**Kick-off: standard-size steering servo, 30 kg·cm**

Our car-kit customers want a strong digital servo for steering 1/10 and 1/8 radio-controlled cars. Today they buy it elsewhere, along with our drive parts. We plan 20,000 a year. We have our own moulding, turning and gear-cutting lines; use them where they suit. The rest is open.

**Performance**
- 2.94 N·m at stall and 316°/s (60° in 0.19 s) on 8.4 V.
- At least 1.8 N·m, and 60° in 0.27 s or less, on 4.8 V. Customers run anything between the two.
- 0.95 N·m continuously, on a 20 mm horn.
- Controlled travel of 90° each way.
- No more than 1° of play at the horn.
- A wheel against a kerb stalls the servo for a second or so. That should leave no damage.

**Fit**
- The body passes a 41 × 20.5 mm chassis opening. The lead goes through first.
- Four M3 screws hold it, on the usual 49 × 10 mm pattern.
- The output axis stands 10 mm from the middle, toward the lead end.
- Customers' horns have the 25-tooth, 5.9 mm servo spline and an M3 screw.
- Overall height is 50 mm at most, shaft included.
- Mass is 80 g at most with the lead.
- The lead ends in the three-pole, 2.54 mm servo plug. Pack a matching extension.

**Environment**
Dust, wet grass and puddles. We claim no IP class, but splashes must stay out of the gears and electronics.

**Commercial**
Factory cost should stay under 15 dollars. Sales will list the servo in the titanium-gear range, so at least one gear must be titanium. Our stores hold grade 2 only. Don't put it where it won't carry the load.

Please come back with a layout, the load path from motor to horn, and an open list of what still needs testing.

---

## What the horn asks for

Stall puts 2.94 / 0.020 = 147 N on a 20 mm horn, and the continuous torque 47.5 N. Stall sizes the teeth, stops and bearing seats; the continuous torque sets the motor's heat. The chassis opening leaves a body of 40.5 × 20 mm, so a motor standing upright can be about 17 mm across.

## Choices that fix the layout

| Choice | Taken | Alternative, and why it loses |
|---|---|---|
| Reduction | Four spur stages, 208:1 | Three stages: with 12:32 last, the others need 8.8:1 each. On 9 mm centres at module 0.3 that is a 6-tooth pinion of 1.8 mm pitch diameter, smaller than its 2 mm pin |
| Motor winding | 6 V, pulsed down on higher supplies | 8.4 V, 11,000 rpm: on 4.8 V it turns at 6,290 rpm, so 60° takes 0.33 s against the 0.27 s allowed |
| Motor and sensor | Brushed motor, potentiometer | Brushless motor, magnetic sensor: longer life, but a six-transistor bridge instead of four and a dearer motor work against the 15 dollars |
| Case | Aluminium middle, nylon covers | All nylon insulates the motor. All aluminium doubles the covers' weight and needs their inside milled |

## Four stages on two pins

The motor stands at x = -10, the centre pin at -1 and the output at +10. Three stages share the 9 mm between motor and centre pin: 10:50 and 11:49 at module 0.3, then 10:35 at module 0.4. The last, 12:32 at module 0.5, spans 11 mm.

The second gear has to turn directly above the motor pinion. A bridge on the gearbox deck covers that pinion and holds the second gear's short pin, and the second wheel is a hat that fits over the bridge. Stacked this way, the servo is 45.2 mm high to the shaft's end.

## Torque from motor to horn

- **Motor:** 19 mN·m × 208 × 0.745 efficiency = 2.94 N·m. Speed is 11,000 / 208 × 6 = 317°/s. Neither has a margin.
- **On 4.8 V:** 16 mN·m × 208 × 0.745 = 2.5 N·m before losses in lead and bridge. 9,200 rpm gives 60° in 0.23 s.
- **Last mesh:** 2.94 / 0.008 = 368 N along the pitch circle, 391 N along the line of action. The wheel's roots see 368 / (4 × 0.5 × 0.3) = 610 MPa.
- **Bearings:** two 6 × 10 × 2.5 mm ball bearings, 8.9 mm apart. At the continuous torque the lower one takes 91 N from the mesh and 37 N from the horn. Against its 220 N static rating that is a safety of 1.7.
- **Deck post:** the lower bearing sits on a hollow 6 mm post with a 3.2 mm bore. Its stall load of 396 N on 20 mm² is 20 MPa of average shear. Bending adds 396 × 1.45 / 19.5 = 29 MPa at its foot, before notch and creep.
- **Centre pin:** at stall the last two meshes push it the same way, with 368 + 158 = 526 N. Its bending, and the nylon round its bushes, still have to be worked out.

## Where titanium can go

Grade 2 yields at about 275 MPa, so in the output wheel it would give way at less than half the stall torque. The first wheel sees only 12.7 / (1.2 × 0.3 × 0.3) = 118 MPa, so that one is titanium. The other wheels and the three compound pinions are case-hardened 16MnCr5.

Each compound pinion has shortened teeth at one end, pressed into a matching toothed hole in its wheel. The teeth carry the torque, so the press only has to hold the wheel in place. Thrust faces shut the wheel in as well, in case hardening loosens the fit.

## Output gear and end stops

Teeth, spline, bearing seats and stop lug are one piece. The lug reaches 8.3 mm from the axis, beyond the tooth roots at 7.2 mm, so a hob running along the teeth would cut it away. Metal injection moulding forms both together, and the journal and bearing seat are ground afterwards. The lug meets blocks in the top cover at ±95°, clear of the controlled ±90°. At stall it presses with about 440 N on 7.7 mm², or 57 MPa.

## Heat and splash

At the continuous torque the motor takes about 1.3 A and loses 1.3² × 1.4 Ω = 2.4 W. The aluminium middle case surrounds about three quarters of it, with 0.05 mm of radial clearance, and carries that heat to the outside.

A 0.8 mm rubber cord seals each seam, squeezed to 0.62 mm. Rings seal the output shaft and the four case screws. The two top screws have only their heads, seated on the cover, to keep water out. The top cover seats on the deck, which leaves 0.1 mm at the upper seam, so its screws clamp the deck rather than the case edge.

## Pieces and processes at 20,000 a year

| Piece | Material | Process, and what it asks |
|---|---|---|
| Top cover, bottom cover, deck | PA6-GF30 | Injection moulding; walls near 1.2 mm, draft on the deep walls |
| Middle case | Aluminium 6063-T6 | Extruded, sawn, milled from both ends, tapped, anodised; one section throughout |
| First wheel | Titanium grade 2 | Turned, broached, hobbed |
| Second and third wheels | 16MnCr5 | Turned, broached, hobbed, case-hardened |
| Three compound pinions | 16MnCr5 | Turned, reamed, hobbed, case-hardened |
| Output gear | 16MnCr5 | Metal injection moulding, tapped, hardened, ground, nickel-plated |
| Motor pinion, pin bushes | Brass C360 | Turned; the pinion also hobbed |
| Sensor coupler | Acetal | Injection moulding |
| Strain relief, case seals | Nitrile rubber | Rubber moulding |
| Control board | FR4, 0.8 mm | Etched, placed, reflowed |

The extrusion serves the cost aim: motor cradle, screw channels and bosses all come from one die, and milling is left for the ends and the motor's bore.

Bought parts are the motor, potentiometer, ball bearings, needle rollers as gear pins, screws, O-rings, plugs and ties, and four M3 washers for the box. The model and its parts list leave the washers out, so they have to be ordered separately.

## Wires

Three 1.5 mm cores pass through a rubber strain relief trapped in the case's end wall. Supply is the middle core, with signal and ground beside it. Three thin wires run from the potentiometer to the board. They are folded once, so that they can be soldered with the board outside the case. The motor's tags solder straight into the board.

## Assembly and service

1. Press the lower bush and short pin into the deck, then fit motor and potentiometer under it.
2. Press the deck into the middle case.
3. Slide the first gear under the bridge and push the centre pin through. Add the second gear, the output gear and the third gear, with grease.
4. Fit two bushes, the shaft seal and the upper bearing into the top cover. Lay the upper seal round the deck and close the cover with two M1.6 screws. The gearbox now holds together while the electronics go in from below.
5. Solder lead and sensor wires, seat the board, solder the motor's tags, and push in the strain relief.
6. Lay in the lower seal and close the bottom cover with four long screws, each with its O-ring, that reach the top cover.

To reach the gears later, take out all six screws and lift the top cover.

## Check against the brief

| Target | Verdict |
|---|---|
| 2.94 N·m, 316°/s on 8.4 V | To be tested; calculated values just reach it; if samples fall short, the firmware must allow the motor more than its 5.7 V average, for which an 8.4 V supply leaves room |
| 1.8 N·m, 0.27 s on 4.8 V | Speed met by calculation, 0.23 s; torque about 2.5 N·m cold and before losses, to be tested warm |
| 0.95 N·m continuous | Bearings hold with 1.7; motor temperature to be tested |
| ±90° travel | Met; stops at ±95° |
| 1° of play | To be tested; estimate 0.85° |
| Stall without damage | Missed for the bearings: 396 N on a 220 N rating; gear teeth, deck post, centre pin and motor heat to be tested |
| Chassis opening | Met by the body, 40.5 × 20 mm; the rubber exit stands out 6.3 mm. Its 2 mm collar makes 42.5 mm against 41, so the servo must go in tilted; if a trial in a chassis fails, the collar must shrink |
| Screw pattern, axis, spline, horn screw | Met; four M3 washers, packed in the box, carry the screw heads over the 4.5 mm holes |
| 50 mm height | Met, 45.2 mm |
| 80 g | Met on paper, about 73 g: 68.5 g of pieces, some 3.5 g of lead wire and 1 g of parts on the board; weigh the first samples |
| Plug and extension | Met in form; a stall exceeds the plug's 3 A, see below |
| Splash | To be tested |
| Titanium gear | Met by the first wheel |
| 15 dollars | Not costed; quotes and piece costs at 20,000 a year have to be added up before release |

**Weak spots, all open until release**
- Repeated stalls may dent the bearing races. Before release, both output bearings must give way to larger ones with a static rating above 396 N. A 6 × 13 × 3.5 mm bearing, which some makers rate at about 440 N, would leave only 7.2 - 6.5 = 0.7 mm under the output wheel's teeth and halve the stops' contact with the lug. Wheel, stops and top cover therefore have to be laid out anew round it, within the 50 - 45.2 = 4.8 mm of height left. The model still has the 6 × 10 × 2.5 mm bearings. The pinions' tooth roots may reach an estimated 1,000 MPa at stall, and the flanks 2,100 MPa, which also needs testing.
- The gears depend on the firmware, which holds the motor to an average of 4.1 A × 1.4 Ω = 5.7 V. Without that, a stall on 8.4 V could draw 8.4 / 1.4 = 6 A and overload the gears. It also cuts a stall after 2 s. The board needs a current limit that works without the firmware; none is in the model yet.
- On a 6 V supply a stall draws about 4 A through a plug rated at 3 A. Its maker must confirm that for 2 s, or the firmware must limit the supply to 3 A, at some cost in torque.
- The pinions' 2 mm bores are reamed before hardening and not ground afterwards, so their fit on the pins needs gauging.

design.py (build123d, millimetres) builds the pieces and their assembly, and ends with product, the parts list, where each made piece names the folder of its shop programs. Its other words: bodies: what moves as one, the first standing still; joins: how the copies of a body hold; joints: a tree, each at 0 in the pose drawn; couples: gears, screws, belts and cables; cables: drawn only; order: each copy with the way it comes from, and how far; show: about six seconds of the product at work; in_place: wound, tied or threaded where it sits; yearly: how many are made in a year; spec: the ratings, loads, sizes and flows of such a product; drives: what moves each axis; tools: tool points with their payload. Part 1 of 2:

FILE: design.py
"""Standard-size digital servo, 30 kg cm, with its lead and an extension.

Heights (Z) count from the servo's base along the output shaft; X runs along the case toward the lead.
"""
import math

from build123d import *


# Case
CASE_L, CASE_W, CASE_R = 40.5, 20, 2
BOTTOM_SEAM, TOP_SEAM = 3, 27
SEAM_GAP = 0.1  # the top cover seats on the deck and clamps it; the seal closes the seam
SKIRT_Z = TOP_SEAM + SEAM_GAP
DRAFT = 0.5
WALL = 1.2  # of the mouldings
LEAD_IN = 0.3
OUT_X = 10
CENTRE_X, MOTOR_X = -1, -10
SCREW_X, SCREW_Y = 17.6, 7.35  # case screws
TOP_SCREW_X, TOP_SCREW_Y = 3.2, 7.75
CASE_SCREWS = [(sx * SCREW_X, sy * SCREW_Y) for sx in (-1, 1) for sy in (-1, 1)]
TOP_SCREWS = [(TOP_SCREW_X, sy * TOP_SCREW_Y) for sy in (-1, 1)]
CASE_SCREW_D, CASE_SCREW_L, CASE_SCREW_CLEAR, CASE_SCREW_PILOT = 2, 33, 2.2, 1.7
CASE_SCREW_HEAD = (4, 1.4)
SMALL_SCREW_D, SMALL_SCREW_PITCH, SMALL_SCREW_CLEAR, SMALL_TAP_DRILL = 1.6, 0.35, 1.8, 1.25
TOP_SCREW_L, MOTOR_SCREW_L, SENSOR_SCREW_L = 16, 3, 5
SEAL_CORD, SEAL_DEPTH, SEAL_WIDTH, SEAL_RIM = 0.8, 0.62, 1, 0.3  # face seals, let into both ends of the middle case

# Top cover
EAR_Z, EAR_T, EAR_SPAN, EAR_R = 29.5, 2.5, 55, 1.8
MOUNT_PITCH_X, MOUNT_PITCH_Y, MOUNT_D, MOUNT_SLOT = 49, 10, 4.5, 3.2  # standard servo mount, 49 x 10
PRONG_R, SOFT_EDGE = 0.4, 0.25
EAR_RIB_W, EAR_RIB_H, EAR_RIB_END, EAR_COVE, SMALL_COVE = 1.8, 1, 24.6, 0.6, 0.3
LEDGE_LOW, LEDGE_HIGH = 37.5, 39.3
LEDGE_RAMP = (-2.6, 2.2, 16.4, 18)  # where the ledge rises and falls again
FLAT_Z, FLAT_ENDS, FLAT_W = 40.3, (-15, 16.4), 16.8
FLAT_FOOT_ENDS, FLAT_FOOT_W = (-18.9, 19.1), 17.2
BOSS_D, BOSS_Z, BOSS_NOTCHES, BOSS_NOTCH_D = 12.2, 41.5, 6, 1.2
LABEL_X, LABEL_L, LABEL_W, LABEL_DEPTH = -6.7, 13, 14, 0.2
TOP_SCREW_Z, TOP_SCREW_WELL = 38.2, 3.4
PILLAR_T, PILLAR_PITCH, PILLAR_Y = 0.9, 2.9, 7.3  # beside each top screw
ROOM_CORNER, ROOM_ROOF_ENDS, ROOM_ROOF_W = 5.75, (-14.6, 15.8), 15  # gear room
ROOM_EAVES_L, PILOT_TOP, HANGER_Z = 37, 35.5, 37.3
CENTRE_BOSS_D, BOSS_WEB = 10, 5  # round the centre pin's bush, which takes the last two meshes' force
LIP_T, LIP_D, SHAFT_SEAL_SEAT, SHAFT_SEAL_CORD = 0.8, 6.2, 7.3, 0.8
TRAVEL, STOP_TRAVEL = 90, 95  # each way: controlled, and against the stops
STOP_Z, STOP_INNER_R, WHEEL_GAP = 34.15, 5.1, 0.3  # each stop's foot, and its room for the bearing and the third wheel
STOP_CORE_D, STOP_CORE_AT, STOP_CORE_TOP = 1.8, (6.1, 7.2), 37.8

# Middle case
CASE_WALL, CRADLE_R, CRADLE_GAP = 1.7, 10, 10.4
MOTOR_BORE, MOTOR_BORE_DRAWN = 17.1, 16.7  # bored, and as extruded
CHANNEL_D, CHANNEL_SLIT, CHANNEL_BOSS_D, TAPPED_BOSS_D = 2.3, 1.7, 4.6, 3.6
REBATE_L, REBATE_W, REBATE_R, REBATE_CHAMFER = 38.1, 17.6, 1.5, 0.15
TOP_THREAD_DEPTH, TOP_DRILL_DEPTH = 3.2, 4.4
LAND_GAP_L, LAND_GAP_Y = 4, 8.4  # where the motor's bore would leave the seal's groove a feather edge
NOTCH_W, NOTCH_TOP = 6, 7.2  # for the strain relief
BOARD_SEAT_R = 1.3  # corners of the cut that sets the four bosses back as the board's seats

# Deck
DECK_Z, DECK_TOP, RIM_Z, RIM_T, RIM_CORNER, DECK_PLAY = 24.5, 26, 28.4, 0.8, 4.3, 0.1
PAD_W, PAD_X, PAD_PRESS, PAD_RAMP = 4, 13, 0.08, 0.4  # pads on the deck's edge, tight in both the middle case and the top cover
POST_FOOT_D, POST_TOP, POST_ROOT_R, POST_BORE, PLINTH_TOP, PLINTH_R = 6.8, 30.6, 0.15, 3.2, 27.5, 8.2
PIN_FLOOR, PIN_REST_D, SHORT_PIN_PRESS = (4.4, 3, 0.8), 1.6, 0.02
BRIDGE_D, BRIDGE_ROOM_D, BRIDGE_CEILING, BRIDGE_TOP = 6.4, 4.05, 28.1, 32  # its top is the second gear's thrust face, and keeps the hat on its pinion
BRIDGE_WINDOW_R, BRIDGE_EDGE_R = 7.95, 7.4  # about the centre pin
MOTOR_SCREW_Y, MOTOR_SCREW_Z, MOTOR_SCREW_WELL = 5, 25.8, 3.4
CLIP_W, CLIP_T, CLIP_BARB, CLIP_NOSE, CLIP_WINDOW, CLIP_PLAY = 3, 0.8, 0.35, 1.2, 1.2, 0.15
FENCE_W, FENCE_T, FENCE_H, FENCE_GRIP = 7, 1, 2.5, 0.03
SENSOR_SCREW_AT, SENSOR_BOSS_D = (2.3, -3.3), 4.2

# Bottom cover
CORNER_Z, CORNER_X, CORNER_Y, BASE_EDGE = 1.5, 15.5, 5.2, 0.6
TRAY_ENDS, TRAY_W = (-17.9, CASE_L / 2 - CASE_WALL), 15.3
SPIGOT_T, SPIGOT_PLAY, SPIGOT_ENDS, SPIGOT_TOP = 0.8, 0.05, (6.5, 14), 3.3
BOARD_PAD_L, BOARD_PRESS = 2, 0.04  # on each side spigot; it springs the board against its seats
SCREW_SEAL_CORD, SCREW_SEAL_SEAT, SCREW_SEAL_DEPTH = 0.5, 2.8, 0.6  # squeezed on the screw's plain shank, so that the head keeps its seat

# Gears: module, teeth, profile shift, and the backlash, which comes off the wheels alone; 20 degree involute; 208:1 in all
PRESSURE_ANGLE, SHIFT = 20, 0.4
MOTOR_PINION, FIRST_WHEEL = (0.3, 10, SHIFT, 0), (0.3, 50, -SHIFT, 0.03)
FIRST_PINION, SECOND_WHEEL = (0.3, 11, SHIFT, 0), (0.3, 49, -SHIFT, 0.03)
SECOND_PINION, THIRD_WHEEL = (0.4, 10, SHIFT, 0), (0.4, 35, -SHIFT, 0.02)
THIRD_PINION, OUTPUT_WHEEL = (0.5, 12, SHIFT, 0), (0.5, 32, -SHIFT, 0.025)
FIRST_FACE, SECOND_FACE, THIRD_FACE, OUTPUT_FACE = 1.2, 1.5, 2.4, 4
MOTOR_PINION_L, FIRST_PINION_L, SECOND_PINION_L, THIRD_PINION_L = 2.5, 3.6, 4.8, 6.9
# Each pinion's shortened teeth drive its wheel: diameter over them, and of the wheel's hole before broaching
FIRST_STUB, SECOND_STUB, THIRD_STUB = (3.7, 2.75), (4.5, 3.3), (6.7, 5.1)
STUB_PRESS, EDGE = 0.01, 0.1
THIRD_HUB = 0.2  # the third pinion stands out of its wheel, as the thrust face
HAT_D, HAT_ROOM_D, HAT_CROWN = 8.8, 7.2, 1.7
PIN_D, PINION_BORE, CENTRE_PIN_L, SHORT_PIN_L, PIN_ROOM = 2, 2.03, 13.8, 9.8, 0.25  # needle rollers, never longer than this
BUSH_D, BUSH_L, BUSH_FLANGE_D, BUSH_FLANGE_T, BUSH_PRESS = 5, 1.5, 6, 0.3, 0.04
# Each gear floats 0.2 between its thrust faces; at either end of that, 0.25 is left to the next gear's face
END_PLAY = 0.05
MOTOR_PINION_Z, SECOND_Z = 25.3, 28
FIRST_Z = DECK_TOP + BUSH_FLANGE_T + END_PLAY
SECOND_PINION_Z = BRIDGE_TOP + END_PLAY
THIRD_Z = FIRST_Z + FIRST_PINION_L + END_PLAY
PIN_CEILING = HANGER_Z + BUSH_L + END_PLAY
PIN_TOP = PIN_CEILING - PIN_ROOM

# Output gear
SPLINE_TEETH, SPLINE_D, SPLINE_ROOT_D, SPLINE_Z, TIP_Z = 25, 5.9, 5.3, 41.2, 45.2  # 25T servo spline, 90 degree vees
OUTPUT_Z, JOURNAL_TOP = 29.9, 41
HORN_THREAD_D, HORN_THREAD_L, HORN_DRILL_D, HORN_DRILL_L, HORN_SINK_D = 3, 6, 2.5, 7.5, 3.8  # M3 horn screw
HORN_R = 20  # where a usual horn takes its load
UPPER_BEARING, UPPER_BEARING_Z = (6, 10, 2.5), 37.1  # MR106
LOWER_BEARING, LOWER_BEARING_Z = UPPER_BEARING, 28.2  # MR106
UPPER_SEAT_D, LOWER_SEAT_D = UPPER_BEARING[1] - 0.08, LOWER_BEARING[1] - 0.01  # pressed into nylon, and M7 in the gear
SHOULDER_D, HUB_D, RING_RELIEF, SHAFT_PLAY = 6.8, 11.6, 0.3, 0.2
LUG_W, LUG_STEPS = 1.8, [(7.2, 36.9), (8.3, 36.05)]  # reach and top; it meets the cover's stops, and its tip steps down under the eaves
CORING_RADII, CORING_DEPTH, CORING_WEB = (3.9, 5.8), 1.6, 3.6  # in the wheel's top, but not under the lug
COUPLER_L, COUPLER_W, COUPLER_R, COUPLER_H, COUPLER_PRESS = 5.2, 4, 1.5, 2.5, 0.04
COUPLER_SLOT_L, LEAF_Y, LEAF_T, LEAF_RIB_W, COUPLER_GRIP = 3.6, 1, 0.8, 0.8, 0.03  # a leaf holds the sensor's flat against the slot with 17 N; it goes on with 8 N
COUPLER_Z = LOWER_BEARING_Z + LOWER_BEARING[2] + RING_RELIEF

# Motor, sensor and board
MOTOR_D, MOTOR_L, MOTOR_BOSS_D, MOTOR_BOSS_H, MOTOR_SHAFT_D, MOTOR_THREAD_L = 17, 20, 4, 0.6, 1.5, 2.2
MOTOR_TAG_Y, MOTOR_TAG, MOTOR_PINION_BORE = 5.5, (1.2, 0.3, 2), 1.45
POT_W, POT_H, POT_SHAFT_D, POT_FLATS, POT_LUG_X, POT_LUG_PITCH, POT_LUG_L, POT_TAB_T = 11, 5.5, 3, 1.8, 3, 2, 1.5, 1
BOARD_Z, BOARD_T, BOARD_GAP, BOARD_ENDS = 3.5, 0.8, 0.35, (-0.8, 16.7)
LEAD_PAD_X, LEAD_PAD_PITCH, LEAD_HOLE_D = 13.5, 2.1, 1
POT_PAD_X, POT_PAD_Y, POT_PAD_PITCH, POT_HOLE_D = 10.5, 6.3, 1.6, 0.6
MOTOR_HOLE_D, MOTOR_TAG_HOLE_D = 4.4, 1.5
LEAD_PADS = [(LEAD_PAD_X, k * LEAD_PAD_PITCH) for k in (-1, 0, 1)]  # signal, supply, ground
POT_PADS = [(POT_PAD_X + k * POT_PAD_PITCH, POT_PAD_Y) for k in (-1, 0, 1)]
MOTOR_PADS = [(MOTOR_X, k * MOTOR_TAG_Y) for k in (-1, 1)]

# Strain relief, lead and extension
LEAD_Z, CORE_D, EXTENSION_CORE_D, SENSOR_WIRE_D = 5.4, 1.5, 1.8, 0.7
COLLAR_L, COLLAR_W, COLLAR_H = 2, 7.4, 4.8
SNOUT_L, SNOUT_ROOT, SNOUT_TIP = 4.3, (6.4, 3.6), (5.3, 2.8)
KEEPER_L, KEEPER_W, KEEPER_H, KEEPER_TONGUE_W = 1.5, 9, 6.8, 6.6  # flange inside the wall; its tongue lies behind the bottom cover's rim
RELIEF_SQUEEZE, CORE_GRIP_D, CORE_WEB = 0.2, 1.3, 0.6
FOLD_R, FOLD_Y = 2.5, -5  # slack of the sensor's wires, which reach 19 out of the open case
PLUG_L, PLUG_W, PLUG_T, PLUG_PITCH = 14.5, 7.9, 2.7, 2.54  # three-pole servo plug
GRIP_L, GRIP_T, GRIP_PAST = 5.5, 3.6, 3
SHROUD_L, SHROUD_W, SHROUD_T, SHROUD_PAST = 19, 10.5, 4.2, 3.5
TIE_WIRE, TIE_TURNS, LEAD_TIE_R, EXTENSION_TIE_R = 1.3, 3, 4.2, 4.9

LEAD_PLUG_AT, EXTENSION_PLUG_AT, EXTENSION_SOCKET_AT = (50.8, -9.8, 134), (61.4, 36.5, 103), (59.5, 23.5, 104.5)
LEAD_TIE_AT, EXTENSION_TIE_AT = (64.7, -19.6, -55), (67.6, 7, -60)

ON_BASE = (Align.CENTER, Align.CENTER, Align.MIN)
HANGING = (Align.CENTER, Align.CENTER, Align.MAX)


def level(z):
    return Plane.XY.offset(z)


def sharp_corners(sketch):
    """The vertices of a sketch at which its outline has a kink."""
    found = []
    for vertex in sketch.vertices():
        ways = [e.tangent_at(t) for e in sketch.edges() for t in (0, 1) if (e.position_at(t) - Vector(vertex)).length < 1e-5]
        if len(ways) == 2 and abs(ways[0].dot(ways[1])) < 0.99:
            found.append(vertex)
    return found


def octagon(length, width, corner):
    """A rectangle with its corners cut off round the case screws."""
    with BuildSketch(mode=Mode.PRIVATE) as outline:
        Rectangle(length, width)
        chamfer(outline.vertices(), corner)
    return outline.sketch


def turned(points):
    """Half section (radius, height) of a round piece, to revolve about Z."""
    with BuildSketch(Plane.XZ, mode=Mode.PRIVATE) as section:
        Polygon(*points, align=None)
    return section.sketch


# Case


def make_top_cover():
    eaves, roof = LEDGE_LOW - WALL, FLAT_Z - WALL
    bearing_top = UPPER_BEARING_Z + UPPER_BEARING[2]

    # Raised flat with sloping ends
    with BuildPart() as flat:
        for z, (x0, x1), width in ((LEDGE_LOW, FLAT_FOOT_ENDS, FLAT_FOOT_W), (FLAT_Z, FLAT_ENDS, FLAT_W)):
            with BuildSketch(level(z)), Locations(((x0 + x1) / 2, 0)):
                Rectangle(x1 - x0, width)
        loft(ruled=True)
        fillet(flat.edges().filter_by(lambda e: e.center().Z > LEDGE_LOW + EDGE), 0.4)

    # Ears with their open holes
    with BuildPart() as ears:
        with BuildSketch(level(EAR_Z)):
            RectangleRounded(EAR_SPAN, CASE_W, EAR_R)
        extrude(amount=EAR_T, taper=DRAFT)
        with BuildSketch(level(EAR_Z)):
            with GridLocations(MOUNT_PITCH_X, MOUNT_PITCH_Y, 2, 2):
                Circle(MOUNT_D / 2)
            with GridLocations(MOUNT_PITCH_X + MOUNT_D, MOUNT_PITCH_Y, 2, 2):
                Rectangle(MOUNT_D, MOUNT_SLOT)
        extrude(amount=EAR_T, mode=Mode.SUBTRACT)
        fillet([e for e in ears.edges() if math.isclose(e.center().Z, EAR_Z + EAR_T / 2)
                and math.isclose(abs(abs(e.center().Y) - MOUNT_PITCH_Y / 2), MOUNT_SLOT / 2)], PRONG_R)
        fillet(ears.edges().group_by(Axis.Z)[-1], SOFT_EDGE)

    # Coves at the ears' roots, which run out round the case's corners
    with BuildPart() as coves:
        with BuildSketch(level(EAR_Z + EAR_T - EDGE)):
            RectangleRounded(EAR_SPAN, 2 * CASE_W, EAR_R)
        extrude(amount=EDGE)
        with BuildSketch(level(EAR_Z)):
            RectangleRounded(CASE_L, CASE_W, CASE_R)
        extrude(amount=EAR_T + 2 * EAR_COVE, taper=DRAFT)
        fillet(coves.faces().filter_by(Plane.XY).sort_by(Axis.Z)[-2].inner_wires()[0].edges(), EAR_COVE)
        Box(CASE_L + 2 * EAR_COVE + EDGE, CASE_W - 2 * SMALL_COVE, 2 * TIP_Z, mode=Mode.INTERSECT)

    # Rib on each ear, rounded on top and blended at its foot
    with BuildPart() as ribs:
        with BuildSketch(level(EAR_Z + EAR_T - EDGE)):
            SlotOverall(2 * EAR_RIB_END + 1, EAR_RIB_W + 1)
        extrude(amount=EDGE)
        with BuildSketch(level(EAR_Z + EAR_T)):
            SlotOverall(2 * EAR_RIB_END, EAR_RIB_W)
        extrude(amount=EAR_RIB_H, taper=5)
        fillet(ribs.edges().group_by(Axis.Z)[-1], SMALL_COVE)
        fillet(ribs.faces().filter_by(Plane.XY).sort_by(Axis.Z)[-2].inner_wires()[0].edges(), SMALL_COVE)

    # Shaft boss, rounded and blended, with its notches
    with BuildPart() as boss:
        with BuildSketch(Plane.XZ) as section:
            foot = BOSS_D / 2 + SOFT_EDGE + END_PLAY
            Polygon((0, FLAT_Z - WALL / 2), (foot, FLAT_Z - WALL / 2), (foot, FLAT_Z), (BOSS_D / 2, FLAT_Z), (BOSS_D / 2, BOSS_Z), (0, BOSS_Z), align=None)
            fillet(section.vertices().group_by(Axis.X)[1], SOFT_EDGE)
        revolve(axis=Axis.Z)
        with BuildSketch(level(FLAT_Z - WALL)), PolarLocations(BOSS_D / 2, BOSS_NOTCHES):
            Circle(BOSS_NOTCH_D / 2)
        extrude(amount=BOSS_Z - FLAT_Z + WALL, mode=Mode.SUBTRACT)

    # Gear room, narrower under the raised flat
    with BuildPart() as room:
        with Locations((0, 0, RIM_Z)):
            Box(CASE_L, CASE_W, eaves - RIM_Z, align=ON_BASE)
        with BuildSketch(level(eaves)):
            Rectangle(ROOM_EAVES_L, ROOM_ROOF_W + 0.1)
        with BuildSketch(level(roof)), Locations((sum(ROOM_ROOF_ENDS) / 2, 0)):
            Rectangle(ROOM_ROOF_ENDS[1] - ROOM_ROOF_ENDS[0], ROOM_ROOF_W)
        loft(ruled=True)
        with BuildSketch(level(RIM_Z)):
            add(octagon(REBATE_L, REBATE_W, ROOM_CORNER))
        extrude(amount=roof - RIM_Z, taper=DRAFT, mode=Mode.INTERSECT)

    with BuildPart() as cover:
        # Body and skirt
        with BuildSketch(level(EAR_Z)) as plan:
            RectangleRounded(CASE_L, CASE_W, CASE_R)
        extrude(amount=LEDGE_HIGH - EAR_Z, taper=DRAFT)
        with BuildSketch(Plane.XZ):
            Polygon((-CASE_L, LEDGE_LOW), (LEDGE_RAMP[0], LEDGE_LOW), (LEDGE_RAMP[1], LEDGE_HIGH), (LEDGE_RAMP[2], LEDGE_HIGH),
                    (LEDGE_RAMP[3], LEDGE_LOW), (CASE_L, LEDGE_LOW), (CASE_L, TIP_Z), (-CASE_L, TIP_Z), align=None)
        extrude(amount=CASE_W, both=True, mode=Mode.SUBTRACT)
        fillet(cover.edges().filter_by(lambda e: e.bounding_box().min.Z > LEDGE_LOW - EDGE
                                       and (abs(e.center().Y) > CASE_W / 4 or abs(e.center().X) > CASE_L / 2 - 1)), SOFT_EDGE)
        extrude(plan.sketch, amount=SKIRT_Z - EAR_Z)
        add(flat.part)

        # Ears, with coves and ribs
        add(ears.part)
        add(coves.part)
        add(ribs.part)

        # Shaft boss and label recess
        with Locations((OUT_X, 0, 0)):
            add(boss.part)
        with BuildSketch(level(FLAT_Z)), Locations((LABEL_X, 0)):
            RectangleRounded(LABEL_L, LABEL_W, 1)
        extrude(amount=-LABEL_DEPTH, mode=Mode.SUBTRACT)

        # Seat for the deck's rim, and the gear room
        with BuildSketch(level(SKIRT_Z)):
            RectangleRounded(REBATE_L, REBATE_W, REBATE_R)
        extrude(amount=RIM_Z - SKIRT_Z, mode=Mode.SUBTRACT)
        add(room.part, mode=Mode.SUBTRACT)

        # Bosses under the roof for bearing, bushes and top screws, tied by a web
        with BuildSketch(level(HANGER_Z)):
            with Locations(*TOP_SCREWS):
                Circle(TOP_SCREW_WELL / 2 + 1)
            with Locations((OUT_X, 0)):
                Circle(UPPER_BEARING[1] / 2 + WALL)
            with Locations((CENTRE_X, 0)):
                Circle(CENTRE_BOSS_D / 2)
            with Locations((MOTOR_X, 0)):
                Circle(BUSH_D / 2 + WALL)
            Rectangle(OUT_X - MOTOR_X, BOSS_WEB)
            Rectangle(CASE_L, ROOM_ROOF_W + 1, mode=Mode.INTERSECT)
        extrude(amount=roof - HANGER_Z)

        # Pillars that carry the pull of the top screws into the wall
        with BuildSketch(level(RIM_Z)):
            with Locations((TOP_SCREW_X, PILLAR_Y)), GridLocations(PILLAR_PITCH, 0, 2, 1):
                Rectangle(PILLAR_T, CASE_W / 2 - WALL / 2 - PILLAR_Y, align=(Align.CENTER, Align.MIN))
            mirror(about=Plane.XZ)
        extrude(amount=HANGER_Z - RIM_Z, taper=-DRAFT)

        # Stops: cored blocks on roof, wall and pillar; a stall puts 440 N on the 7.7 mm2 that meet the lug
        with BuildSketch(level(STOP_Z)):
            with Locations((TOP_SCREW_X + PILLAR_PITCH / 2, 0)):
                Rectangle(OUT_X, CASE_W / 2 - WALL / 2, align=(Align.MIN, Align.MIN))
            with Locations(Pos(OUT_X, 0) * Rot(Z=STOP_TRAVEL) * Pos(0, LUG_W / 2)):
                Rectangle(CASE_L, CASE_L, align=(Align.CENTER, Align.MIN), mode=Mode.INTERSECT)
            with Locations((OUT_X, 0)):
                Circle(STOP_INNER_R, mode=Mode.SUBTRACT)
            with Locations((CENTRE_X, 0)):
                Circle(tip_diameter(THIRD_WHEEL) / 2 + WHEEL_GAP, mode=Mode.SUBTRACT)
            mirror(about=Plane.XZ)
        extrude(amount=roof - STOP_Z)
        with Locations((STOP_CORE_AT[0], 0, 0)), GridLocations(0, 2 * STOP_CORE_AT[1], 1, 2):
            add(bore_of([(STOP_CORE_D / 2, STOP_Z), (STOP_CORE_D / 2 - EDGE, STOP_CORE_TOP)]), mode=Mode.SUBTRACT)

        # Bearing seat, clear of the inner ring, then the seal's seat and the lip
        seat = UPPER_SEAT_D / 2
        with Locations((OUT_X, 0, 0)):
            add(bore_of([(seat + LEAD_IN, HANGER_Z), (seat, HANGER_Z + LEAD_IN), (seat, bearing_top), (seat - 0.5, bearing_top),
                         (seat - 0.5, bearing_top + EDGE), (SHAFT_SEAL_SEAT / 2, bearing_top + EDGE), (SHAFT_SEAL_SEAT / 2, BOSS_Z - LIP_T),
                         (LIP_D / 2, BOSS_Z - LIP_T), (LIP_D / 2, BOSS_Z)]), mode=Mode.SUBTRACT)
        with Locations((CENTRE_X, 0, HANGER_Z), (MOTOR_X, 0, HANGER_Z)):
            add(bore_of([(BUSH_D / 2 + 0.2, 0), (BUSH_D / 2, 0.2), (BUSH_D / 2, PIN_CEILING - HANGER_Z)]), mode=Mode.SUBTRACT)

        # Wells of the top screws, whose heads seal on the flat floor, and pilot holes of the case screws
        mouth = TOP_SCREW_WELL / 2 + LEAD_IN
        with Locations(*TOP_SCREWS):
            add(bore_of([(SMALL_SCREW_CLEAR / 2, eaves), (SMALL_SCREW_CLEAR / 2, TOP_SCREW_Z), (TOP_SCREW_WELL / 2, TOP_SCREW_Z), (mouth, FLAT_Z - EDGE),
                         (mouth + EDGE, FLAT_Z)]), mode=Mode.SUBTRACT)
        with Locations(*CASE_SCREWS):
            add(bore_of([(CASE_SCREW_CLEAR / 2, RIM_Z), (CASE_SCREW_PILOT / 2, RIM_Z + 0.5), (CASE_SCREW_PILOT / 2, PILOT_TOP)]), mode=Mode.SUBTRACT)
    return cover.part


def bore_of(wall):
    """The room inside a stepped bore whose wall runs through these (radius, height)."""
    with BuildPart(mode=Mode.PRIVATE) as bore:
        revolve(turned([(0, wall[0][1]), *wall, (0, wall[-1][1])]), Axis.Z)
    return bore.part


def middle_case_section():
    """The extruded section: motor cradle, bay for the electronics, screw channels and two bosses."""
    with BuildSketch() as hollow:
        with Locations((MOTOR_X, 0)):
            Rectangle(CASE_L / 2 - CASE_WALL - MOTOR_X, CASE_W - 2 * CASE_WALL, align=(Align.MIN, Align.CENTER))
            Circle(CRADLE_R, mode=Mode.SUBTRACT)
        with Locations(*TOP_SCREWS):
            Circle(TAPPED_BOSS_D / 2, mode=Mode.SUBTRACT)
        with Locations(*CASE_SCREWS[2:]):
            Circle(CHANNEL_BOSS_D / 2, mode=Mode.SUBTRACT)
        fillet(sharp_corners(hollow.sketch_local), 0.8)
        with Locations((MOTOR_X, 0)):
            Circle(MOTOR_BORE_DRAWN / 2)
            Rectangle(CRADLE_R, CRADLE_GAP, align=(Align.MIN, Align.CENTER))
        for x, y in CASE_SCREWS:
            with Locations((x, y)):
                Circle(CHANNEL_D / 2)
                Rectangle(3, CHANNEL_SLIT, rotation=math.degrees(math.atan2(-y, -math.copysign(y, x))), align=(Align.MIN, Align.CENTER))
        fillet(sharp_corners(hollow.sketch_local), 0.4)
    with BuildSketch() as section:
        RectangleRounded(CASE_L, CASE_W, CASE_R)
        add(hollow.sketch, mode=Mode.SUBTRACT)
    return section.sketch


def make_middle_case():
    section = middle_case_section()
    with BuildPart() as case:
        extrude(level(BOTTOM_SEAM) * section, amount=TOP_SEAM - BOTTOM_SEAM, dir=(0, 0, 1))
        # Rebate for the deck, and round it the step for the seal
        with BuildSketch(level(TOP_SEAM)):
            RectangleRounded(CASE_L - 2 * SEAL_RIM, CASE_W - 2 * SEAL_RIM, CASE_R - SEAL_RIM)
        extrude(amount=SEAM_GAP - SEAL_DEPTH, mode=Mode.SUBTRACT)
        with BuildSketch(level(DECK_Z)):
            RectangleRounded(REBATE_L, REBATE_W, REBATE_R)
        extrude(amount=TOP_SEAM - DECK_Z, mode=Mode.SUBTRACT)
        chamfer(case.faces().filter_by(Axis.Z).sort_by(Axis.Z)[-2].inner_wires()[0].edges(), REBATE_CHAMFER)
        with Locations((MOTOR_X, 0, BOTTOM_SEAM)):
            Cylinder(MOTOR_BORE / 2, DECK_Z - BOTTOM_SEAM, align=ON_BASE, mode=Mode.SUBTRACT)
        # M1.6 for the top screws
        with Locations(*TOP_SCREWS):
            add(tapped_hole(SMALL_SCREW_D, TOP_THREAD_DEPTH, SMALL_TAP_DRILL, TOP_DRILL_DEPTH, DECK_Z), mode=Mode.SUBTRACT)
        # Groove for the lower seal
        with BuildSketch(level(BOTTOM_SEAM)):
            RectangleRounded(CASE_L - 2 * SEAL_RIM, CASE_W - 2 * SEAL_RIM, CASE_R - SEAL_RIM)
            offset(amount=-SEAL_WIDTH, mode=Mode.SUBTRACT)
            with Locations((MOTOR_X, 0)), GridLocations(0, 2 * LAND_GAP_Y, 1, 2):
                SlotCenterToCenter(LAND_GAP_L, SEAL_WIDTH)
        extrude(amount=SEAL_DEPTH, mode=Mode.SUBTRACT)
        # The bosses in the bay end at the board, as its seats
        with BuildSketch(level(BOTTOM_SEAM)), Locations((BOARD_ENDS[0], 0)):
            RectangleRounded(CASE_L / 2 - CASE_WALL - BOARD_ENDS[0], CASE_W - 2 * CASE_WALL, BOARD_SEAT_R, align=(Align.MIN, Align.CENTER))
        extrude(amount=BOARD_Z + BOARD_T - BOTTOM_SEAM, mode=Mode.SUBTRACT)
        # Notch for the strain relief
        with Locations((CASE_L / 2, 0, BOTTOM_SEAM)):
            Box(2 * CASE_WALL + 1, NOTCH_W, NOTCH_TOP - BOTTOM_SEAM, align=ON_BASE, mode=Mode.SUBTRACT)
    return case.part


def drill_point(d):
    """Length of a 118 degree drill's point."""
    return d / 2 / math.tan(math.radians(59))


def tapped_hole(d, thread, drill, depth, top):
    return bore_of([(d / 2, top), (d / 2, top - thread), (drill / 2, top - thread), (drill / 2, top - depth), (0.05, top - depth - drill_point(drill - 0.1))])


def make_deck():
    length, width = REBATE_L - DECK_PLAY, REBATE_W - DECK_PLAY
    pot_side, pot_back = POT_W / 2 + END_PLAY, DECK_Z - POT_H - CLIP_PLAY

    # Bridge over the motor pinion, open toward the first wheel; it carries the short pin
    with BuildPart() as bridge:
        with BuildSketch(level(DECK_TOP)):
            with Locations((MOTOR_X, 0)):
                Circle(BRIDGE_D / 2)
            with Locations((CENTRE_X, 0)):
                Circle(BRIDGE_WINDOW_R, mode=Mode.SUBTRACT)
        extrude(amount=BRIDGE_TOP - DECK_TOP, taper=DRAFT)
        with BuildSketch(level(BRIDGE_CEILING)):
            with Locations((MOTOR_X, 0)):
                Circle(BRIDGE_ROOM_D / 2)
            with Locations((CENTRE_X, 0)):
                Circle(BRIDGE_EDGE_R, mode=Mode.SUBTRACT)
        extrude(amount=BRIDGE_TOP - BRIDGE_CEILING, taper=DRAFT)

    # Hollow post for the lower bearing, on a plinth that takes the last mesh's force; both let the first wheel pass
    with BuildPart() as post:
        with BuildSketch(level(DECK_TOP)):
            with Locations((TOP_SCREW_X + SMALL_SCREW_CLEAR, 0)):
                Rectangle(length, width, align=(Align.MIN, Align.CENTER))
            add(octagon(length - RIM_T, width - RIM_T, RIM_CORNER), mode=Mode.INTERSECT)
        extrude(amount=PLINTH_TOP - DECK_TOP)
        with Locations((OUT_X, 0, DECK_TOP)):
            Cylinder(POST_FOOT_D / 2, LOWER_BEARING_Z - SHAFT_PLAY - DECK_TOP, align=ON_BASE)
            Cylinder(LOWER_BEARING[0] / 2, POST_TOP - DECK_TOP, align=ON_BASE)
        fillet(post.edges().filter_by(GeomType.CIRCLE).group_by(SortBy.RADIUS)[0].sort_by(Axis.Z)[0], POST_ROOT_R)
        chamfer(post.edges().sort_by(Axis.Z)[-1], 0.2)
        with Locations((CENTRE_X, 0, DECK_TOP)):
            Cylinder(PLINTH_R, POST_TOP - DECK_TOP, align=ON_BASE, mode=Mode.SUBTRACT)

    with BuildPart() as deck:
        # Plate with a rim that enters the top cover
        with BuildSketch(level(DECK_Z)):
            RectangleRounded(length, width, REBATE_R)
        extrude(amount=RIM_Z - DECK_Z)
        chamfer(deck.edges().group_by(Axis.Z)[-1], LEAD_IN, 0.15)
        with BuildSketch(level(DECK_TOP)):
            add(octagon(length - 2 * RIM_T, width - 2 * RIM_T, RIM_CORNER))
        extrude(amount=RIM_Z - DECK_TOP, mode=Mode.SUBTRACT)
        add(bridge.part)
        add(post.part)

        # Pads that take up the play, two on each side and one on each end
        for plane, size in ((Plane.YZ.offset(-PAD_X), REBATE_W), (Plane.YZ.offset(PAD_X), REBATE_W), (Plane.XZ, REBATE_L)):
            crest, foot = (size + PAD_PRESS) / 2, (size - DECK_PLAY - RIM_T) / 2
            with BuildSketch(plane):
                Polygon((foot, DECK_Z), (crest - EDGE, DECK_Z), (crest, DECK_Z + PAD_RAMP), (crest, RIM_Z - PAD_RAMP), (foot, RIM_Z), align=None)
                mirror(about=Plane.YZ)
            extrude(amount=PAD_W / 2, both=True)

        # Boss for the screw that clamps the potentiometer's tab
        tab_z = DECK_Z - POT_H + POT_TAB_T
        with BuildSketch(level(DECK_Z)), Locations(SENSOR_SCREW_AT):
            Circle(SENSOR_BOSS_D / 2)
        extrude(amount=tab_z - DECK_Z, taper=DRAFT)

        # Fences and clips for the potentiometer, with a window over each barb
        with BuildSketch(level(DECK_Z)), Locations((OUT_X, 0)), GridLocations(POT_W - 2 * FENCE_GRIP + FENCE_T, 0, 2, 1):
            Rectangle(FENCE_T, FENCE_W)
        extrude(amount=-FENCE_H)
        with BuildSketch(Plane.YZ.offset(OUT_X)):
            Polygon((pot_side + 0.05, DECK_Z), (pot_side, pot_back), (pot_side - CLIP_BARB, pot_back), (pot_side - CLIP_BARB, pot_back - LEAD_IN),
                    (pot_side + 0.2, pot_back - CLIP_NOSE), (pot_side + CLIP_T, pot_back - CLIP_NOSE), (pot_side + CLIP_T + 0.1, DECK_Z), align=None)
            mirror(about=Plane.YZ)
        extrude(amount=CLIP_W / 2, both=True)
        with BuildSketch(level(DECK_Z)), Locations((OUT_X, 0)), GridLocations(0, 2 * (pot_side + 0.05) - CLIP_WINDOW, 1, 2):
            Rectangle(CLIP_W, CLIP_WINDOW)
        extrude(amount=PLINTH_TOP - DECK_Z, mode=Mode.SUBTRACT)

        # Pilot for the motor's boss with room for its pinion, and seats of short pin, bush and sensor shaft
        with Locations((MOTOR_X, 0, 0)):
            add(bore_of([(BRIDGE_ROOM_D / 2 + 0.2, DECK_Z), (BRIDGE_ROOM_D / 2, DECK_Z + 0.2), (BRIDGE_ROOM_D / 2, BRIDGE_CEILING)]), mode=Mode.SUBTRACT)
            grip = (PIN_D - SHORT_PIN_PRESS) / 2
            add(bore_of([(grip, PIN_TOP - SHORT_PIN_L), (grip, BRIDGE_TOP - 0.2), (grip + 0.2, BRIDGE_TOP)]), mode=Mode.SUBTRACT)
        with Locations((CENTRE_X, 0, 0)):
            add(bore_of([(BUSH_D / 2, DECK_Z), (BUSH_D / 2, DECK_TOP - 0.2), (BUSH_D / 2 + 0.2, DECK_TOP)]), mode=Mode.SUBTRACT)
        with Locations((OUT_X, 0, 0)):
            add(bore_of([(POST_BORE / 2 + LEAD_IN, DECK_Z), (POST_BORE / 2 + 0.06, DECK_Z + LEAD_IN), (POST_BORE / 2, POST_TOP)]), mode=Mode.SUBTRACT)

        # Floor under the centre pin, beside the motor
        with Locations((MOTOR_X + MOTOR_D / 2 + 0.2, 0, DECK_Z)):
            Box(*PIN_FLOOR, align=(Align.MIN, Align.CENTER, Align.MAX))
        with BuildSketch(level(DECK_Z)):
            with Locations((CENTRE_X, 0)):
                Circle(PIN_REST_D / 2)
            with Locations((MOTOR_X + MOTOR_D / 2 + 0.2, 0)):
                Rectangle(*PIN_FLOOR[:2], align=(Align.MIN, Align.CENTER), mode=Mode.INTERSECT)
        extrude(amount=PIN_TOP - CENTRE_PIN_L - DECK_Z)

        # Notches, holes and slots for the screws
        with Locations(SENSOR_SCREW_AT):
            add(bore_of([(CASE_SCREW_CLEAR / 2, tab_z), (CASE_SCREW_PILOT / 2, tab_z + LEAD_IN), (CASE_SCREW_PILOT / 2 - 0.04, DECK_Z + LEAD_IN)]), mode=Mode.SUBTRACT)
        with BuildSketch(level(MOTOR_SCREW_Z)), Locations((MOTOR_X, 0)), GridLocations(0, 2 * MOTOR_SCREW_Y, 1, 2):
            Circle(MOTOR_SCREW_WELL / 2)
        extrude(amount=DECK_TOP - MOTOR_SCREW_Z, mode=Mode.SUBTRACT)
        with BuildSketch(level(DECK_Z)):
            with GridLocations(2 * SCREW_X + 3, 2 * SCREW_Y + 3, 2, 2):
                RectangleRounded(CASE_SCREW_CLEAR + 3, CASE_SCREW_CLEAR + 3, CASE_SCREW_CLEAR / 2)
            with Locations((MOTOR_X, MOTOR_SCREW_Y), (MOTOR_X, -MOTOR_SCREW_Y)):
                Circle(SMALL_SCREW_CLEAR / 2)
            with Locations((TOP_SCREW_X, 0)), GridLocations(0, 2 * TOP_SCREW_Y + 2, 1, 2):
                SlotCenterToCenter(2, SMALL_SCREW_CLEAR, rotation=90)
        extrude(amount=RIM_Z - DECK_Z, mode=Mode.SUBTRACT)
    return deck.part


def make_bottom_cover():
    with BuildPart() as cover:
        with BuildSketch():
            RectangleRounded(CASE_L, CASE_W, CASE_R)
        extrude(amount=BOTTOM_SEAM)
        fillet(cover.edges().group_by(Axis.Z)[0], BASE_EDGE)
        # Corners cut back for the screw heads
        with BuildSketch(), GridLocations(2 * CORNER_X + 10, 2 * CORNER_Y + 10, 2, 2):
            RectangleRounded(10, 10, 1.9)
        extrude(amount=CORNER_Z, mode=Mode.SUBTRACT)
        # Tray, which clears the parts under the board
        with BuildSketch(level(WALL)) as tray:
            with Locations((sum(TRAY_ENDS) / 2, 0)):
                Rectangle(TRAY_ENDS[1] - TRAY_ENDS[0], TRAY_W)
            with GridLocations(2 * (CORNER_X - WALL) + 10, 2 * (CORNER_Y - WALL) + 10, 2, 2):
                RectangleRounded(10, 10, 2.6, mode=Mode.SUBTRACT)
            fillet(sharp_corners(tray.sketch_local), 0.6)
        extrude(amount=BOTTOM_SEAM - WALL, mode=Mode.SUBTRACT)
        # Spigots that enter the middle case, with the pads that hold the board
        spigot, pitch = MOTOR_BORE / 2 - SPIGOT_PLAY, CASE_W - 2 * (CASE_WALL + 2 * SPIGOT_PLAY) - SPIGOT_T
        with BuildSketch(level(WALL)):
            with Locations((MOTOR_X, 0)):
                Circle(spigot)
                Circle(spigot - SPIGOT_T - 0.1, mode=Mode.SUBTRACT)
                Rectangle(MOTOR_BORE, MOTOR_BORE, align=(Align.MIN, Align.CENTER), mode=Mode.SUBTRACT)
            with Locations((sum(SPIGOT_ENDS) / 2, 0)), GridLocations(0, pitch, 1, 2):
                Rectangle(SPIGOT_ENDS[1] - SPIGOT_ENDS[0], SPIGOT_T)
        extrude(amount=SPIGOT_TOP - WALL)
        chamfer(cover.edges().group_by(Axis.Z)[-1], 0.15)
        with BuildSketch(level(BOTTOM_SEAM)), Locations((sum(SPIGOT_ENDS) / 2, 0)), GridLocations(0, pitch - 0.2, 1, 2):
            Rectangle(BOARD_PAD_L, SPIGOT_T - 0.2)
        extrude(amount=BOARD_Z + BOARD_PRESS - BOTTOM_SEAM)
        # Screw holes with seats for their sealing rings
        with Locations(*CASE_SCREWS):
            add(bore_of([(SCREW_SEAL_SEAT / 2, CORNER_Z), (SCREW_SEAL_SEAT / 2, CORNER_Z + SCREW_SEAL_DEPTH),
                         (CASE_SCREW_CLEAR / 2, CORNER_Z + SCREW_SEAL_DEPTH), (CASE_SCREW_CLEAR / 2, BOTTOM_SEAM)]), mode=Mode.SUBTRACT)
    return cover.part


def make_case_seal():
    """A round cord, moulded to the course of its groove so that it lies there without tension."""
    inset = SEAL_RIM + SEAL_WIDTH / 2
    with BuildSketch() as course:
        RectangleRounded(CASE_L - 2 * inset, CASE_W - 2 * inset, CASE_R - inset)
    path = course.wire()
    with BuildPart() as seal:
        with BuildSketch(Plane(path @ 0, z_dir=path % 0)):
            Circle(SEAL_CORD / 2)
        sweep(path=path)
    return seal.part


def core_passage():
    """Tight on each of the ribbon's three cores."""
    with BuildSketch(mode=Mode.PRIVATE) as passage:
        with GridLocations(CORE_D, 0, 3, 1):
            Circle(CORE_GRIP_D / 2)
        Rectangle(2 * CORE_D, CORE_WEB)
    return passage.sketch


def make_strain_relief():
    """Its origin lies on the lead's middle core, in the outer face of the end wall."""
    with BuildPart() as relief:
        with BuildSketch(Plane.YZ):
            RectangleRounded(COLLAR_W, COLLAR_H, 0.8)
        extrude(amount=COLLAR_L)
        fillet(relief.edges().group_by(Axis.X)[-1], 0.4)
        with BuildSketch(Plane.YZ.offset(COLLAR_L)):
            RectangleRounded(*SNOUT_ROOT, 0.9)
        with BuildSketch(Plane.YZ.offset(COLLAR_L + SNOUT_L)):
            RectangleRounded(*SNOUT_TIP, 0.9)
        loft(ruled=True)
        fillet(relief.edges().group_by(Axis.X)[-1], SOFT_EDGE)
        # Neck, squeezed in the notch, and the flange that keeps it there
        with Locations((0, 0, BOTTOM_SEAM - LEAD_Z)):
            Box(CASE_WALL, NOTCH_W + RELIEF_SQUEEZE, NOTCH_TOP - BOTTOM_SEAM + RELIEF_SQUEEZE, align=(Align.MAX, Align.CENTER, Align.MIN))
        with BuildSketch(Plane.YZ.offset(-CASE_WALL)):
            RectangleRounded(KEEPER_TONGUE_W, KEEPER_H, 0.5)
            with Locations((0, BOTTOM_SEAM - LEAD_Z)):
                RectangleRounded(KEEPER_W, KEEPER_H / 2 + LEAD_Z - BOTTOM_SEAM, 0.5, align=(Align.CENTER, Align.MIN))
        extrude(amount=-KEEPER_L)
        # The lower seal's groove runs on across the neck
        with Locations((-SEAL_RIM, 0, BOTTOM_SEAM - LEAD_Z)):
            Box(SEAL_WIDTH, COLLAR_W, SEAL_DEPTH, align=(Align.MAX, Align.CENTER, Align.MIN), mode=Mode.SUBTRACT)
        extrude(Plane.YZ * core_passage(), amount=COLLAR_L + SNOUT_L, both=True, mode=Mode.SUBTRACT)
    return relief.part


# Gears


def tip_diameter(gear):
    module, teeth, shift, _ = gear
    return module * (teeth + 2 + 2 * shift)


def toothed(gear):
    """Outline of a spur gear, with a gap on +X."""
    module, teeth, shift, thinned = gear
    angle = math.radians(PRESSURE_ANGLE)
    base, tip = module * teeth / 2 * math.cos(angle), tip_diameter(gear) / 2
    root, foot = tip - 2.25 * module, tip - 2 * module
    pitch = 2 * math.pi / teeth

    def half_tooth(r):
        roll = math.acos(base / max(r, base))
        return (math.pi / 2 + 2 * shift * math.tan(angle) - thinned / module) / teeth + math.tan(angle) - angle - math.tan(roll) + roll

    def polar(r, a):
        return r * math.cos(a), r * math.sin(a)

    radii = [foot + (tip - foot) * k / 4 for k in range(5)]
    with BuildSketch(mode=Mode.PRIVATE) as outline:
        with BuildLine():
            for k in range(teeth):
                middle = (k + 0.5) * pitch
                rising, falling = ([polar(r, middle + side * half_tooth(r)) for r in radii] for side in (-1, 1))
                Spline(*rising)
                ThreePointArc(rising[-1], polar(tip, middle), falling[-1])
                Spline(*falling)
                ThreePointArc(falling[0], polar(root, middle + pitch / 2), polar(foot, middle + pitch - half_tooth(foot)))
        make_face()
    return outline.sketch


def stub_hole(pinion, stub):
    """The toothed hole in a wheel that takes its pinion's shortened teeth, tight on their tips and flanks."""
    teeth = toothed((*pinion[:3], STUB_PRESS))
    with BuildSketch(mode=Mode.PRIVATE) as hole:
        add(teeth)
        Circle((stub[0] - STUB_PRESS) / 2, mode=Mode.INTERSECT)
    return hole.sketch


def stub_lead_in(stub, top):
    """The cone at the mouth of that hole, which centres the pinion for the press."""
    mouth = stub[0] + EDGE
    return bore_of([(mouth / 2, top), (EDGE, top - drill_point(mouth - 2 * EDGE))])


def pinion_blank(gear, stub, length, seat):
    """Half section of a pinion from its shortened end, whose lead-in is about 27 degrees."""
    tip = tip_diameter(gear) / 2
    return [(stub[0] / 2 - LEAD_IN / 2, 0), (stub[0] / 2, LEAD_IN), (stub[0] / 2, seat), (tip, seat), (tip, length - EDGE), (tip - EDGE, length)]


def pinion(gear, blank, bore):
    teeth, length = toothed(gear), blank[-1][1]
    with BuildPart() as part:
        revolve(turned([(bore / 2 + EDGE, 0), *blank, (bore / 2 + EDGE, length), (bore / 2, length - EDGE), (bore / 2, EDGE)]), Axis.Z)
        extrude(teeth, amount=length, dir=(0, 0, 1), mode=Mode.INTERSECT)
    return part.part


def make_motor_pinion():
    teeth, tip, bore = toothed(MOTOR_PINION), tip_diameter(MOTOR_PINION) / 2, MOTOR_PINION_BORE / 2
    mouth = MOTOR_SHAFT_D / 2 + EDGE
    with BuildPart() as part:
        revolve(turned([(bore, mouth - bore), (mouth, 0), (tip - EDGE, 0), (tip, EDGE), (tip, MOTOR_PINION_L), (bore, MOTOR_PINION_L)]), Axis.Z)
        extrude(teeth, amount=MOTOR_PINION_L, dir=(0, 0, 1), mode=Mode.INTERSECT)
    return part.part


def make_first_pinion():
    return pinion(FIRST_PINION, pinion_blank(FIRST_PINION, FIRST_STUB, FIRST_PINION_L, FIRST_FACE), PINION_BORE)


def make_second_pinion():
    return pinion(SECOND_PINION, pinion_blank(SECOND_PINION, SECOND_STUB, SECOND_PINION_L, HAT_CROWN), PINION_BORE)


def make_third_pinion():
    return pinion(THIRD_PINION, pinion_blank(THIRD_PINION, THIRD_STUB, THIRD_PINION_L, THIRD_FACE + THIRD_HUB), PINION_BORE)


def flat_wheel(gear, face, own_pinion, stub):
    teeth, hole = toothed(gear), stub_hole(own_pinion, stub)
    with BuildPart() as wheel:
        extrude(teeth, amount=face, dir=(0, 0, 1))
        extrude(hole, amount=face, dir=(0, 0, 1), mode=Mode.SUBTRACT)
        add(stub_lead_in(stub, face), mode=Mode.SUBTRACT)
    return wheel.part


def make_first_wheel():
    return flat_wheel(FIRST_WHEEL, FIRST_FACE, FIRST_PINION, FIRST_STUB)


def make_third_wheel():
    return flat_wheel(THIRD_WHEEL, THIRD_FACE, THIRD_PINION, THIRD_STUB)


def make_second_wheel():
    """A hat that covers the deck's bridge."""
    teeth, hole = toothed(SECOND_WHEEL), stub_hole(SECOND_PINION, SECOND_STUB)
    depth = SECOND_PINION_Z - SECOND_Z
    with BuildPart() as wheel:
        Cylinder(HAT_D / 2, depth + HAT_CROWN, align=ON_BASE)
        chamfer(wheel.edges().sort_by(Axis.Z)[-1], LEAD_IN)
        extrude(teeth, amount=SECOND_FACE, dir=(0, 0, 1))
        add(bore_of([(HAT_ROOM_D / 2 + LEAD_IN, 0), (HAT_ROOM_D / 2, LEAD_IN), (HAT_ROOM_D / 2, depth)]), mode=Mode.SUBTRACT)
        extrude(hole, amount=depth + HAT_CROWN, dir=(0, 0, 1), mode=Mode.SUBTRACT)
        add(stub_lead_in(SECOND_STUB, depth + HAT_CROWN), mode=Mode.SUBTRACT)
    return wheel.part


def make_output_gear():
    teeth, tip = toothed(OUTPUT_WHEEL), tip_diameter(OUTPUT_WHEEL) / 2
    journal, seat, vee = UPPER_BEARING[0] / 2, LOWER_SEAT_D / 2, 0.5
    wheel_top, seat_top = OUTPUT_Z + OUTPUT_FACE, LOWER_BEARING_Z + LOWER_BEARING[2]

    # Coring, for even walls
    with BuildPart() as coring:
        with BuildSketch(level(wheel_top)) as plan:
            Circle(CORING_RADII[1])
            Circle(CORING_RADII[0], mode=Mode.SUBTRACT)
            Rectangle(tip, CORING_WEB, align=(Align.MIN, Align.CENTER), mode=Mode.SUBTRACT)
            fillet(sharp_corners(plan.sketch_local), 0.6)
        extrude(amount=-CORING_DEPTH)
        fillet(coring.edges().group_by(Axis.Z)[0], 0.4)

    with BuildPart() as gear:
        revolve(turned([(0, LOWER_BEARING_Z), (HUB_D / 2 - EDGE, LOWER_BEARING_Z), (HUB_D / 2, LOWER_BEARING_Z + EDGE), (HUB_D / 2, OUTPUT_Z),
                        (SHOULDER_D / 2 + EDGE, OUTPUT_Z), (SHOULDER_D / 2, UPPER_BEARING_Z), (journal, UPPER_BEARING_Z), (journal, JOURNAL_TOP),
                        (SPLINE_D / 2, SPLINE_Z), (SPLINE_D / 2, TIP_Z - LEAD_IN), (SPLINE_D / 2 - LEAD_IN, TIP_Z), (0, TIP_Z)]), Axis.Z)
        extrude(level(OUTPUT_Z) * teeth, amount=OUTPUT_FACE, dir=(0, 0, 1))
        # Stop lug, on the side of the wheel that never meshes
        for reach, top in LUG_STEPS:
            with Locations((0, 0, OUTPUT_Z)):
                Box(reach, LUG_W, top - OUTPUT_Z, align=(Align.MIN, Align.CENTER, Align.MIN))
        add(coring.part, mode=Mode.SUBTRACT)
        # Spline
        with BuildSketch(level(SPLINE_Z)), PolarLocations(SPLINE_ROOT_D / 2, SPLINE_TEETH):
            Polygon((0, 0), (vee, -vee), (vee, vee), align=None)
        extrude(amount=TIP_Z - SPLINE_Z, mode=Mode.SUBTRACT)
        # Thread for the horn screw
        add(tapped_hole(HORN_THREAD_D, HORN_THREAD_L, HORN_DRILL_D, HORN_DRILL_L, TIP_Z), mode=Mode.SUBTRACT)
        add(bore_of([(HORN_SINK_D / 2, TIP_Z), (HORN_THREAD_D / 2, TIP_Z - (HORN_SINK_D - HORN_THREAD_D) / 2)]), mode=Mode.SUBTRACT)
        # Seat of the lower bearing, clear of its inner ring, and the coupler's slot
        add(bore_of([(seat + 0.2, LOWER_BEARING_Z), (seat, LOWER_BEARING_Z + 0.2), (seat, seat_top), (seat - 0.5, seat_top), (seat - 0.5, COUPLER_Z)]), mode=Mode.SUBTRACT)
        with BuildSketch(level(COUPLER_Z)):
            RectangleRounded(COUPLER_L, COUPLER_W, COUPLER_R)
        extrude(amount=COUPLER_H, mode=Mode.SUBTRACT)
    return gear.part

def make_pin_bush():
    """The flange stands on z = 0, and the knurled shank points down."""
    shank = (BUSH_D + BUSH_PRESS) / 2
    with BuildPart() as bush:
        revolve(turned([(PIN_D / 2, -BUSH_L), (shank - EDGE, -BUSH_L), (shank, 0.2 - BUSH_L), (shank, 0), (BUSH_FLANGE_D / 2, 0),
                        (BUSH_FLANGE_D / 2, BUSH_FLANGE_T), (PIN_D / 2 + 0.15, BUSH_FLANGE_T), (PIN_D / 2, BUSH_FLANGE_T - 0.15)]), Axis.Z)
    return bush.part


def make_sensor_coupler():
    with BuildPart() as coupler:
        with BuildSketch():
            RectangleRounded(COUPLER_L + COUPLER_PRESS, COUPLER_W + COUPLER_PRESS, COUPLER_R + COUPLER_PRESS / 2)
        extrude(amount=COUPLER_H)
        chamfer(coupler.edges().group_by(Axis.Z)[-1], LEAD_IN)
        # Slot, free along the sensor's flats
        with BuildSketch(), Locations((0, -POT_FLATS / 2)):
            RectangleRounded(COUPLER_SLOT_L, POT_FLATS / 2 + LEAF_Y, 0.5, align=(Align.CENTER, Align.MIN))
        extrude(amount=COUPLER_H, mode=Mode.SUBTRACT)
        chamfer(coupler.faces().sort_by(Axis.Z)[0].inner_wires()[0].edges(), 0.15)
        # One side is cut back to a leaf, with a ramped rib in its middle
        with Locations((0, LEAF_Y + LEAF_T, 0)):
            Box(COUPLER_L, COUPLER_W, COUPLER_H, align=(Align.CENTER, Align.MIN, Align.MIN), mode=Mode.SUBTRACT)
        crest, back = POT_FLATS / 2 - COUPLER_GRIP, LEAF_Y + LEAF_T / 2
        with BuildSketch(Plane.YZ):
            Polygon((back, 0), (back, COUPLER_H), (crest, COUPLER_H), (crest, 2 * LEAD_IN), (LEAF_Y, 0), align=None)
        extrude(amount=LEAF_RIB_W / 2, both=True)
    return coupler.part


# Board


def board_outline():
    with BuildSketch() as outline:
        with Locations((BOARD_ENDS[0], 0)):
            Rectangle(BOARD_ENDS[1] - BOARD_ENDS[0], CASE_W - 2 * (CASE_WALL + BOARD_GAP), align=(Align.MIN, Align.CENTER))
        with Locations((MOTOR_X, 0)):
            Circle(MOTOR_BORE / 2 - BOARD_GAP)
            Rectangle(CRADLE_R, CRADLE_GAP - 2 * BOARD_GAP, align=(Align.MIN, Align.CENTER))
        with Locations(*CASE_SCREWS[2:]):
            Circle(CHANNEL_D / 2 + BOARD_GAP, mode=Mode.SUBTRACT)
        fillet(sharp_corners(outline.sketch_local), 0.6)
    return outline.sketch


def make_control_board():
    outline = board_outline()
    with BuildPart() as board:
        extrude(outline, amount=BOARD_T, dir=(0, 0, 1))
        for places, d in (([(MOTOR_X, 0)], MOTOR_HOLE_D), (MOTOR_PADS, MOTOR_TAG_HOLE_D), (LEAD_PADS, LEAD_HOLE_D), (POT_PADS, POT_HOLE_D)):
            with Locations(*places):
                Hole(d / 2)
    return board.part


# Bought parts


def make_motor_can():
    """The front face lies on z = 0."""
    with BuildPart() as can:
        Cylinder(MOTOR_D / 2, MOTOR_L, align=HANGING)
        fillet(can.edges().filter_by(GeomType.CIRCLE), 0.5)
        with Locations((0, 0, -MOTOR_L / 2)):
            Cylinder(MOTOR_BOSS_D / 2, MOTOR_L + 2 * MOTOR_BOSS_H)
        with Locations((0, 0, -MOTOR_L)), GridLocations(0, 2 * MOTOR_TAG_Y, 1, 2):
            Box(*MOTOR_TAG, align=HANGING)
        with GridLocations(0, 2 * MOTOR_SCREW_Y, 1, 2):
            Hole(SMALL_SCREW_D / 2, MOTOR_THREAD_L)
        Hole(MOTOR_SHAFT_D / 2 + 0.02)
    return can.part


def make_motor_shaft():
    with BuildPart() as shaft:
        with Locations((0, 0, -MOTOR_L - MOTOR_BOSS_H)):
            Cylinder(MOTOR_SHAFT_D / 2, MOTOR_L + MOTOR_BOSS_H + MOTOR_PINION_Z + MOTOR_PINION_L - DECK_Z, align=ON_BASE)
        chamfer(shaft.edges().filter_by(GeomType.CIRCLE), 0.15)
    return shaft.part


def make_potentiometer_body():
    """The front face lies on z = 0."""
    with BuildPart() as body:
        with BuildSketch():
            RectangleRounded(POT_W, POT_W, 1)
        extrude(amount=-POT_H)
        chamfer(body.edges().group_by(Axis.Z)[-1], LEAD_IN)
        with Locations((0, POT_LUG_X, -POT_H)), GridLocations(POT_LUG_PITCH, 0, 3, 1):
            Box(0.9, 0.3, POT_LUG_L, align=HANGING)
        Hole(POT_SHAFT_D / 2 + 0.02, POT_H - 1)
        # Fixing tab, which meets its boss one way round only
        with BuildSketch(level(-POT_H)), Locations((SENSOR_SCREW_AT[0] - OUT_X, SENSOR_SCREW_AT[1])):
            Circle(SENSOR_BOSS_D / 2)
            Rectangle(SENSOR_BOSS_D, SENSOR_BOSS_D, align=(Align.MIN, Align.CENTER))
            Circle(CASE_SCREW_CLEAR / 2, mode=Mode.SUBTRACT)
        extrude(amount=POT_TAB_T)
    return body.part


def make_potentiometer_shaft():
    top = COUPLER_Z + COUPLER_H - 2 * SHAFT_PLAY - DECK_Z
    with BuildPart() as shaft:
        with Locations((0, 0, top)):
            Cylinder(POT_SHAFT_D / 2, top + POT_H - 1.05, align=HANGING)
        chamfer(shaft.edges().sort_by(Axis.Z)[-1], LEAD_IN)
        with Locations((0, 0, top)), GridLocations(0, POT_FLATS + 1, 1, 2):
            Box(POT_SHAFT_D, 1, COUPLER_H, align=HANGING, mode=Mode.SUBTRACT)
    return shaft.part


def bearing_ring(size, outer):
    """One ring of a miniature ball bearing; the outer one is drawn with the balls and their cage."""
    bore, outside, width = size
    parting = bore / 2 + 0.25 * (outside - bore) / 2
    with BuildPart() as ring:
        with BuildSketch():
            Circle(outside / 2 if outer else parting)
            Circle(parting + 0.05 if outer else bore / 2, mode=Mode.SUBTRACT)
        extrude(amount=width)
        fillet(ring.edges().filter_by(GeomType.CIRCLE).group_by(SortBy.RADIUS)[-1 if outer else 0], 0.2)
    return ring.part


def make_upper_bearing_inner():
    return bearing_ring(UPPER_BEARING, False)


def make_upper_bearing_outer():
    return bearing_ring(UPPER_BEARING, True)


def make_lower_bearing_inner():
    return bearing_ring(LOWER_BEARING, False)


def make_lower_bearing_outer():
    return bearing_ring(LOWER_BEARING, True)


def needle_roller(length):
    with BuildPart() as pin:
        Cylinder(PIN_D / 2, length, align=ON_BASE)
        chamfer(pin.edges().filter_by(GeomType.CIRCLE), 0.2)
    return pin.part


def make_centre_pin():
    return needle_roller(CENTRE_PIN_L)


def make_short_pin():
    return needle_roller(SHORT_PIN_L)


def pan_screw(d, length, head_d, head_h):
    with BuildPart() as screw:
        Cylinder(head_d / 2, head_h, align=ON_BASE)
        fillet(screw.edges().sort_by(Axis.Z)[-1], head_h / 2)
        Cylinder(d / 2, length, align=HANGING)
        chamfer(screw.edges().sort_by(Axis.Z)[0], d / 8)
        with Locations((0, 0, head_h)), PolarLocations(0, 2, angular_range=180):
            Box(d, d / 4, head_h * 0.7, align=HANGING, mode=Mode.SUBTRACT)
    return screw.part


def make_case_screw():
    return pan_screw(CASE_SCREW_D, CASE_SCREW_L, *CASE_SCREW_HEAD)


def make_sensor_screw():
    return pan_screw(CASE_SCREW_D, SENSOR_SCREW_L, *CASE_SCREW_HEAD)


def make_motor_screw():
    return pan_screw(SMALL_SCREW_D, MOTOR_SCREW_L, 3.2, 1.3)
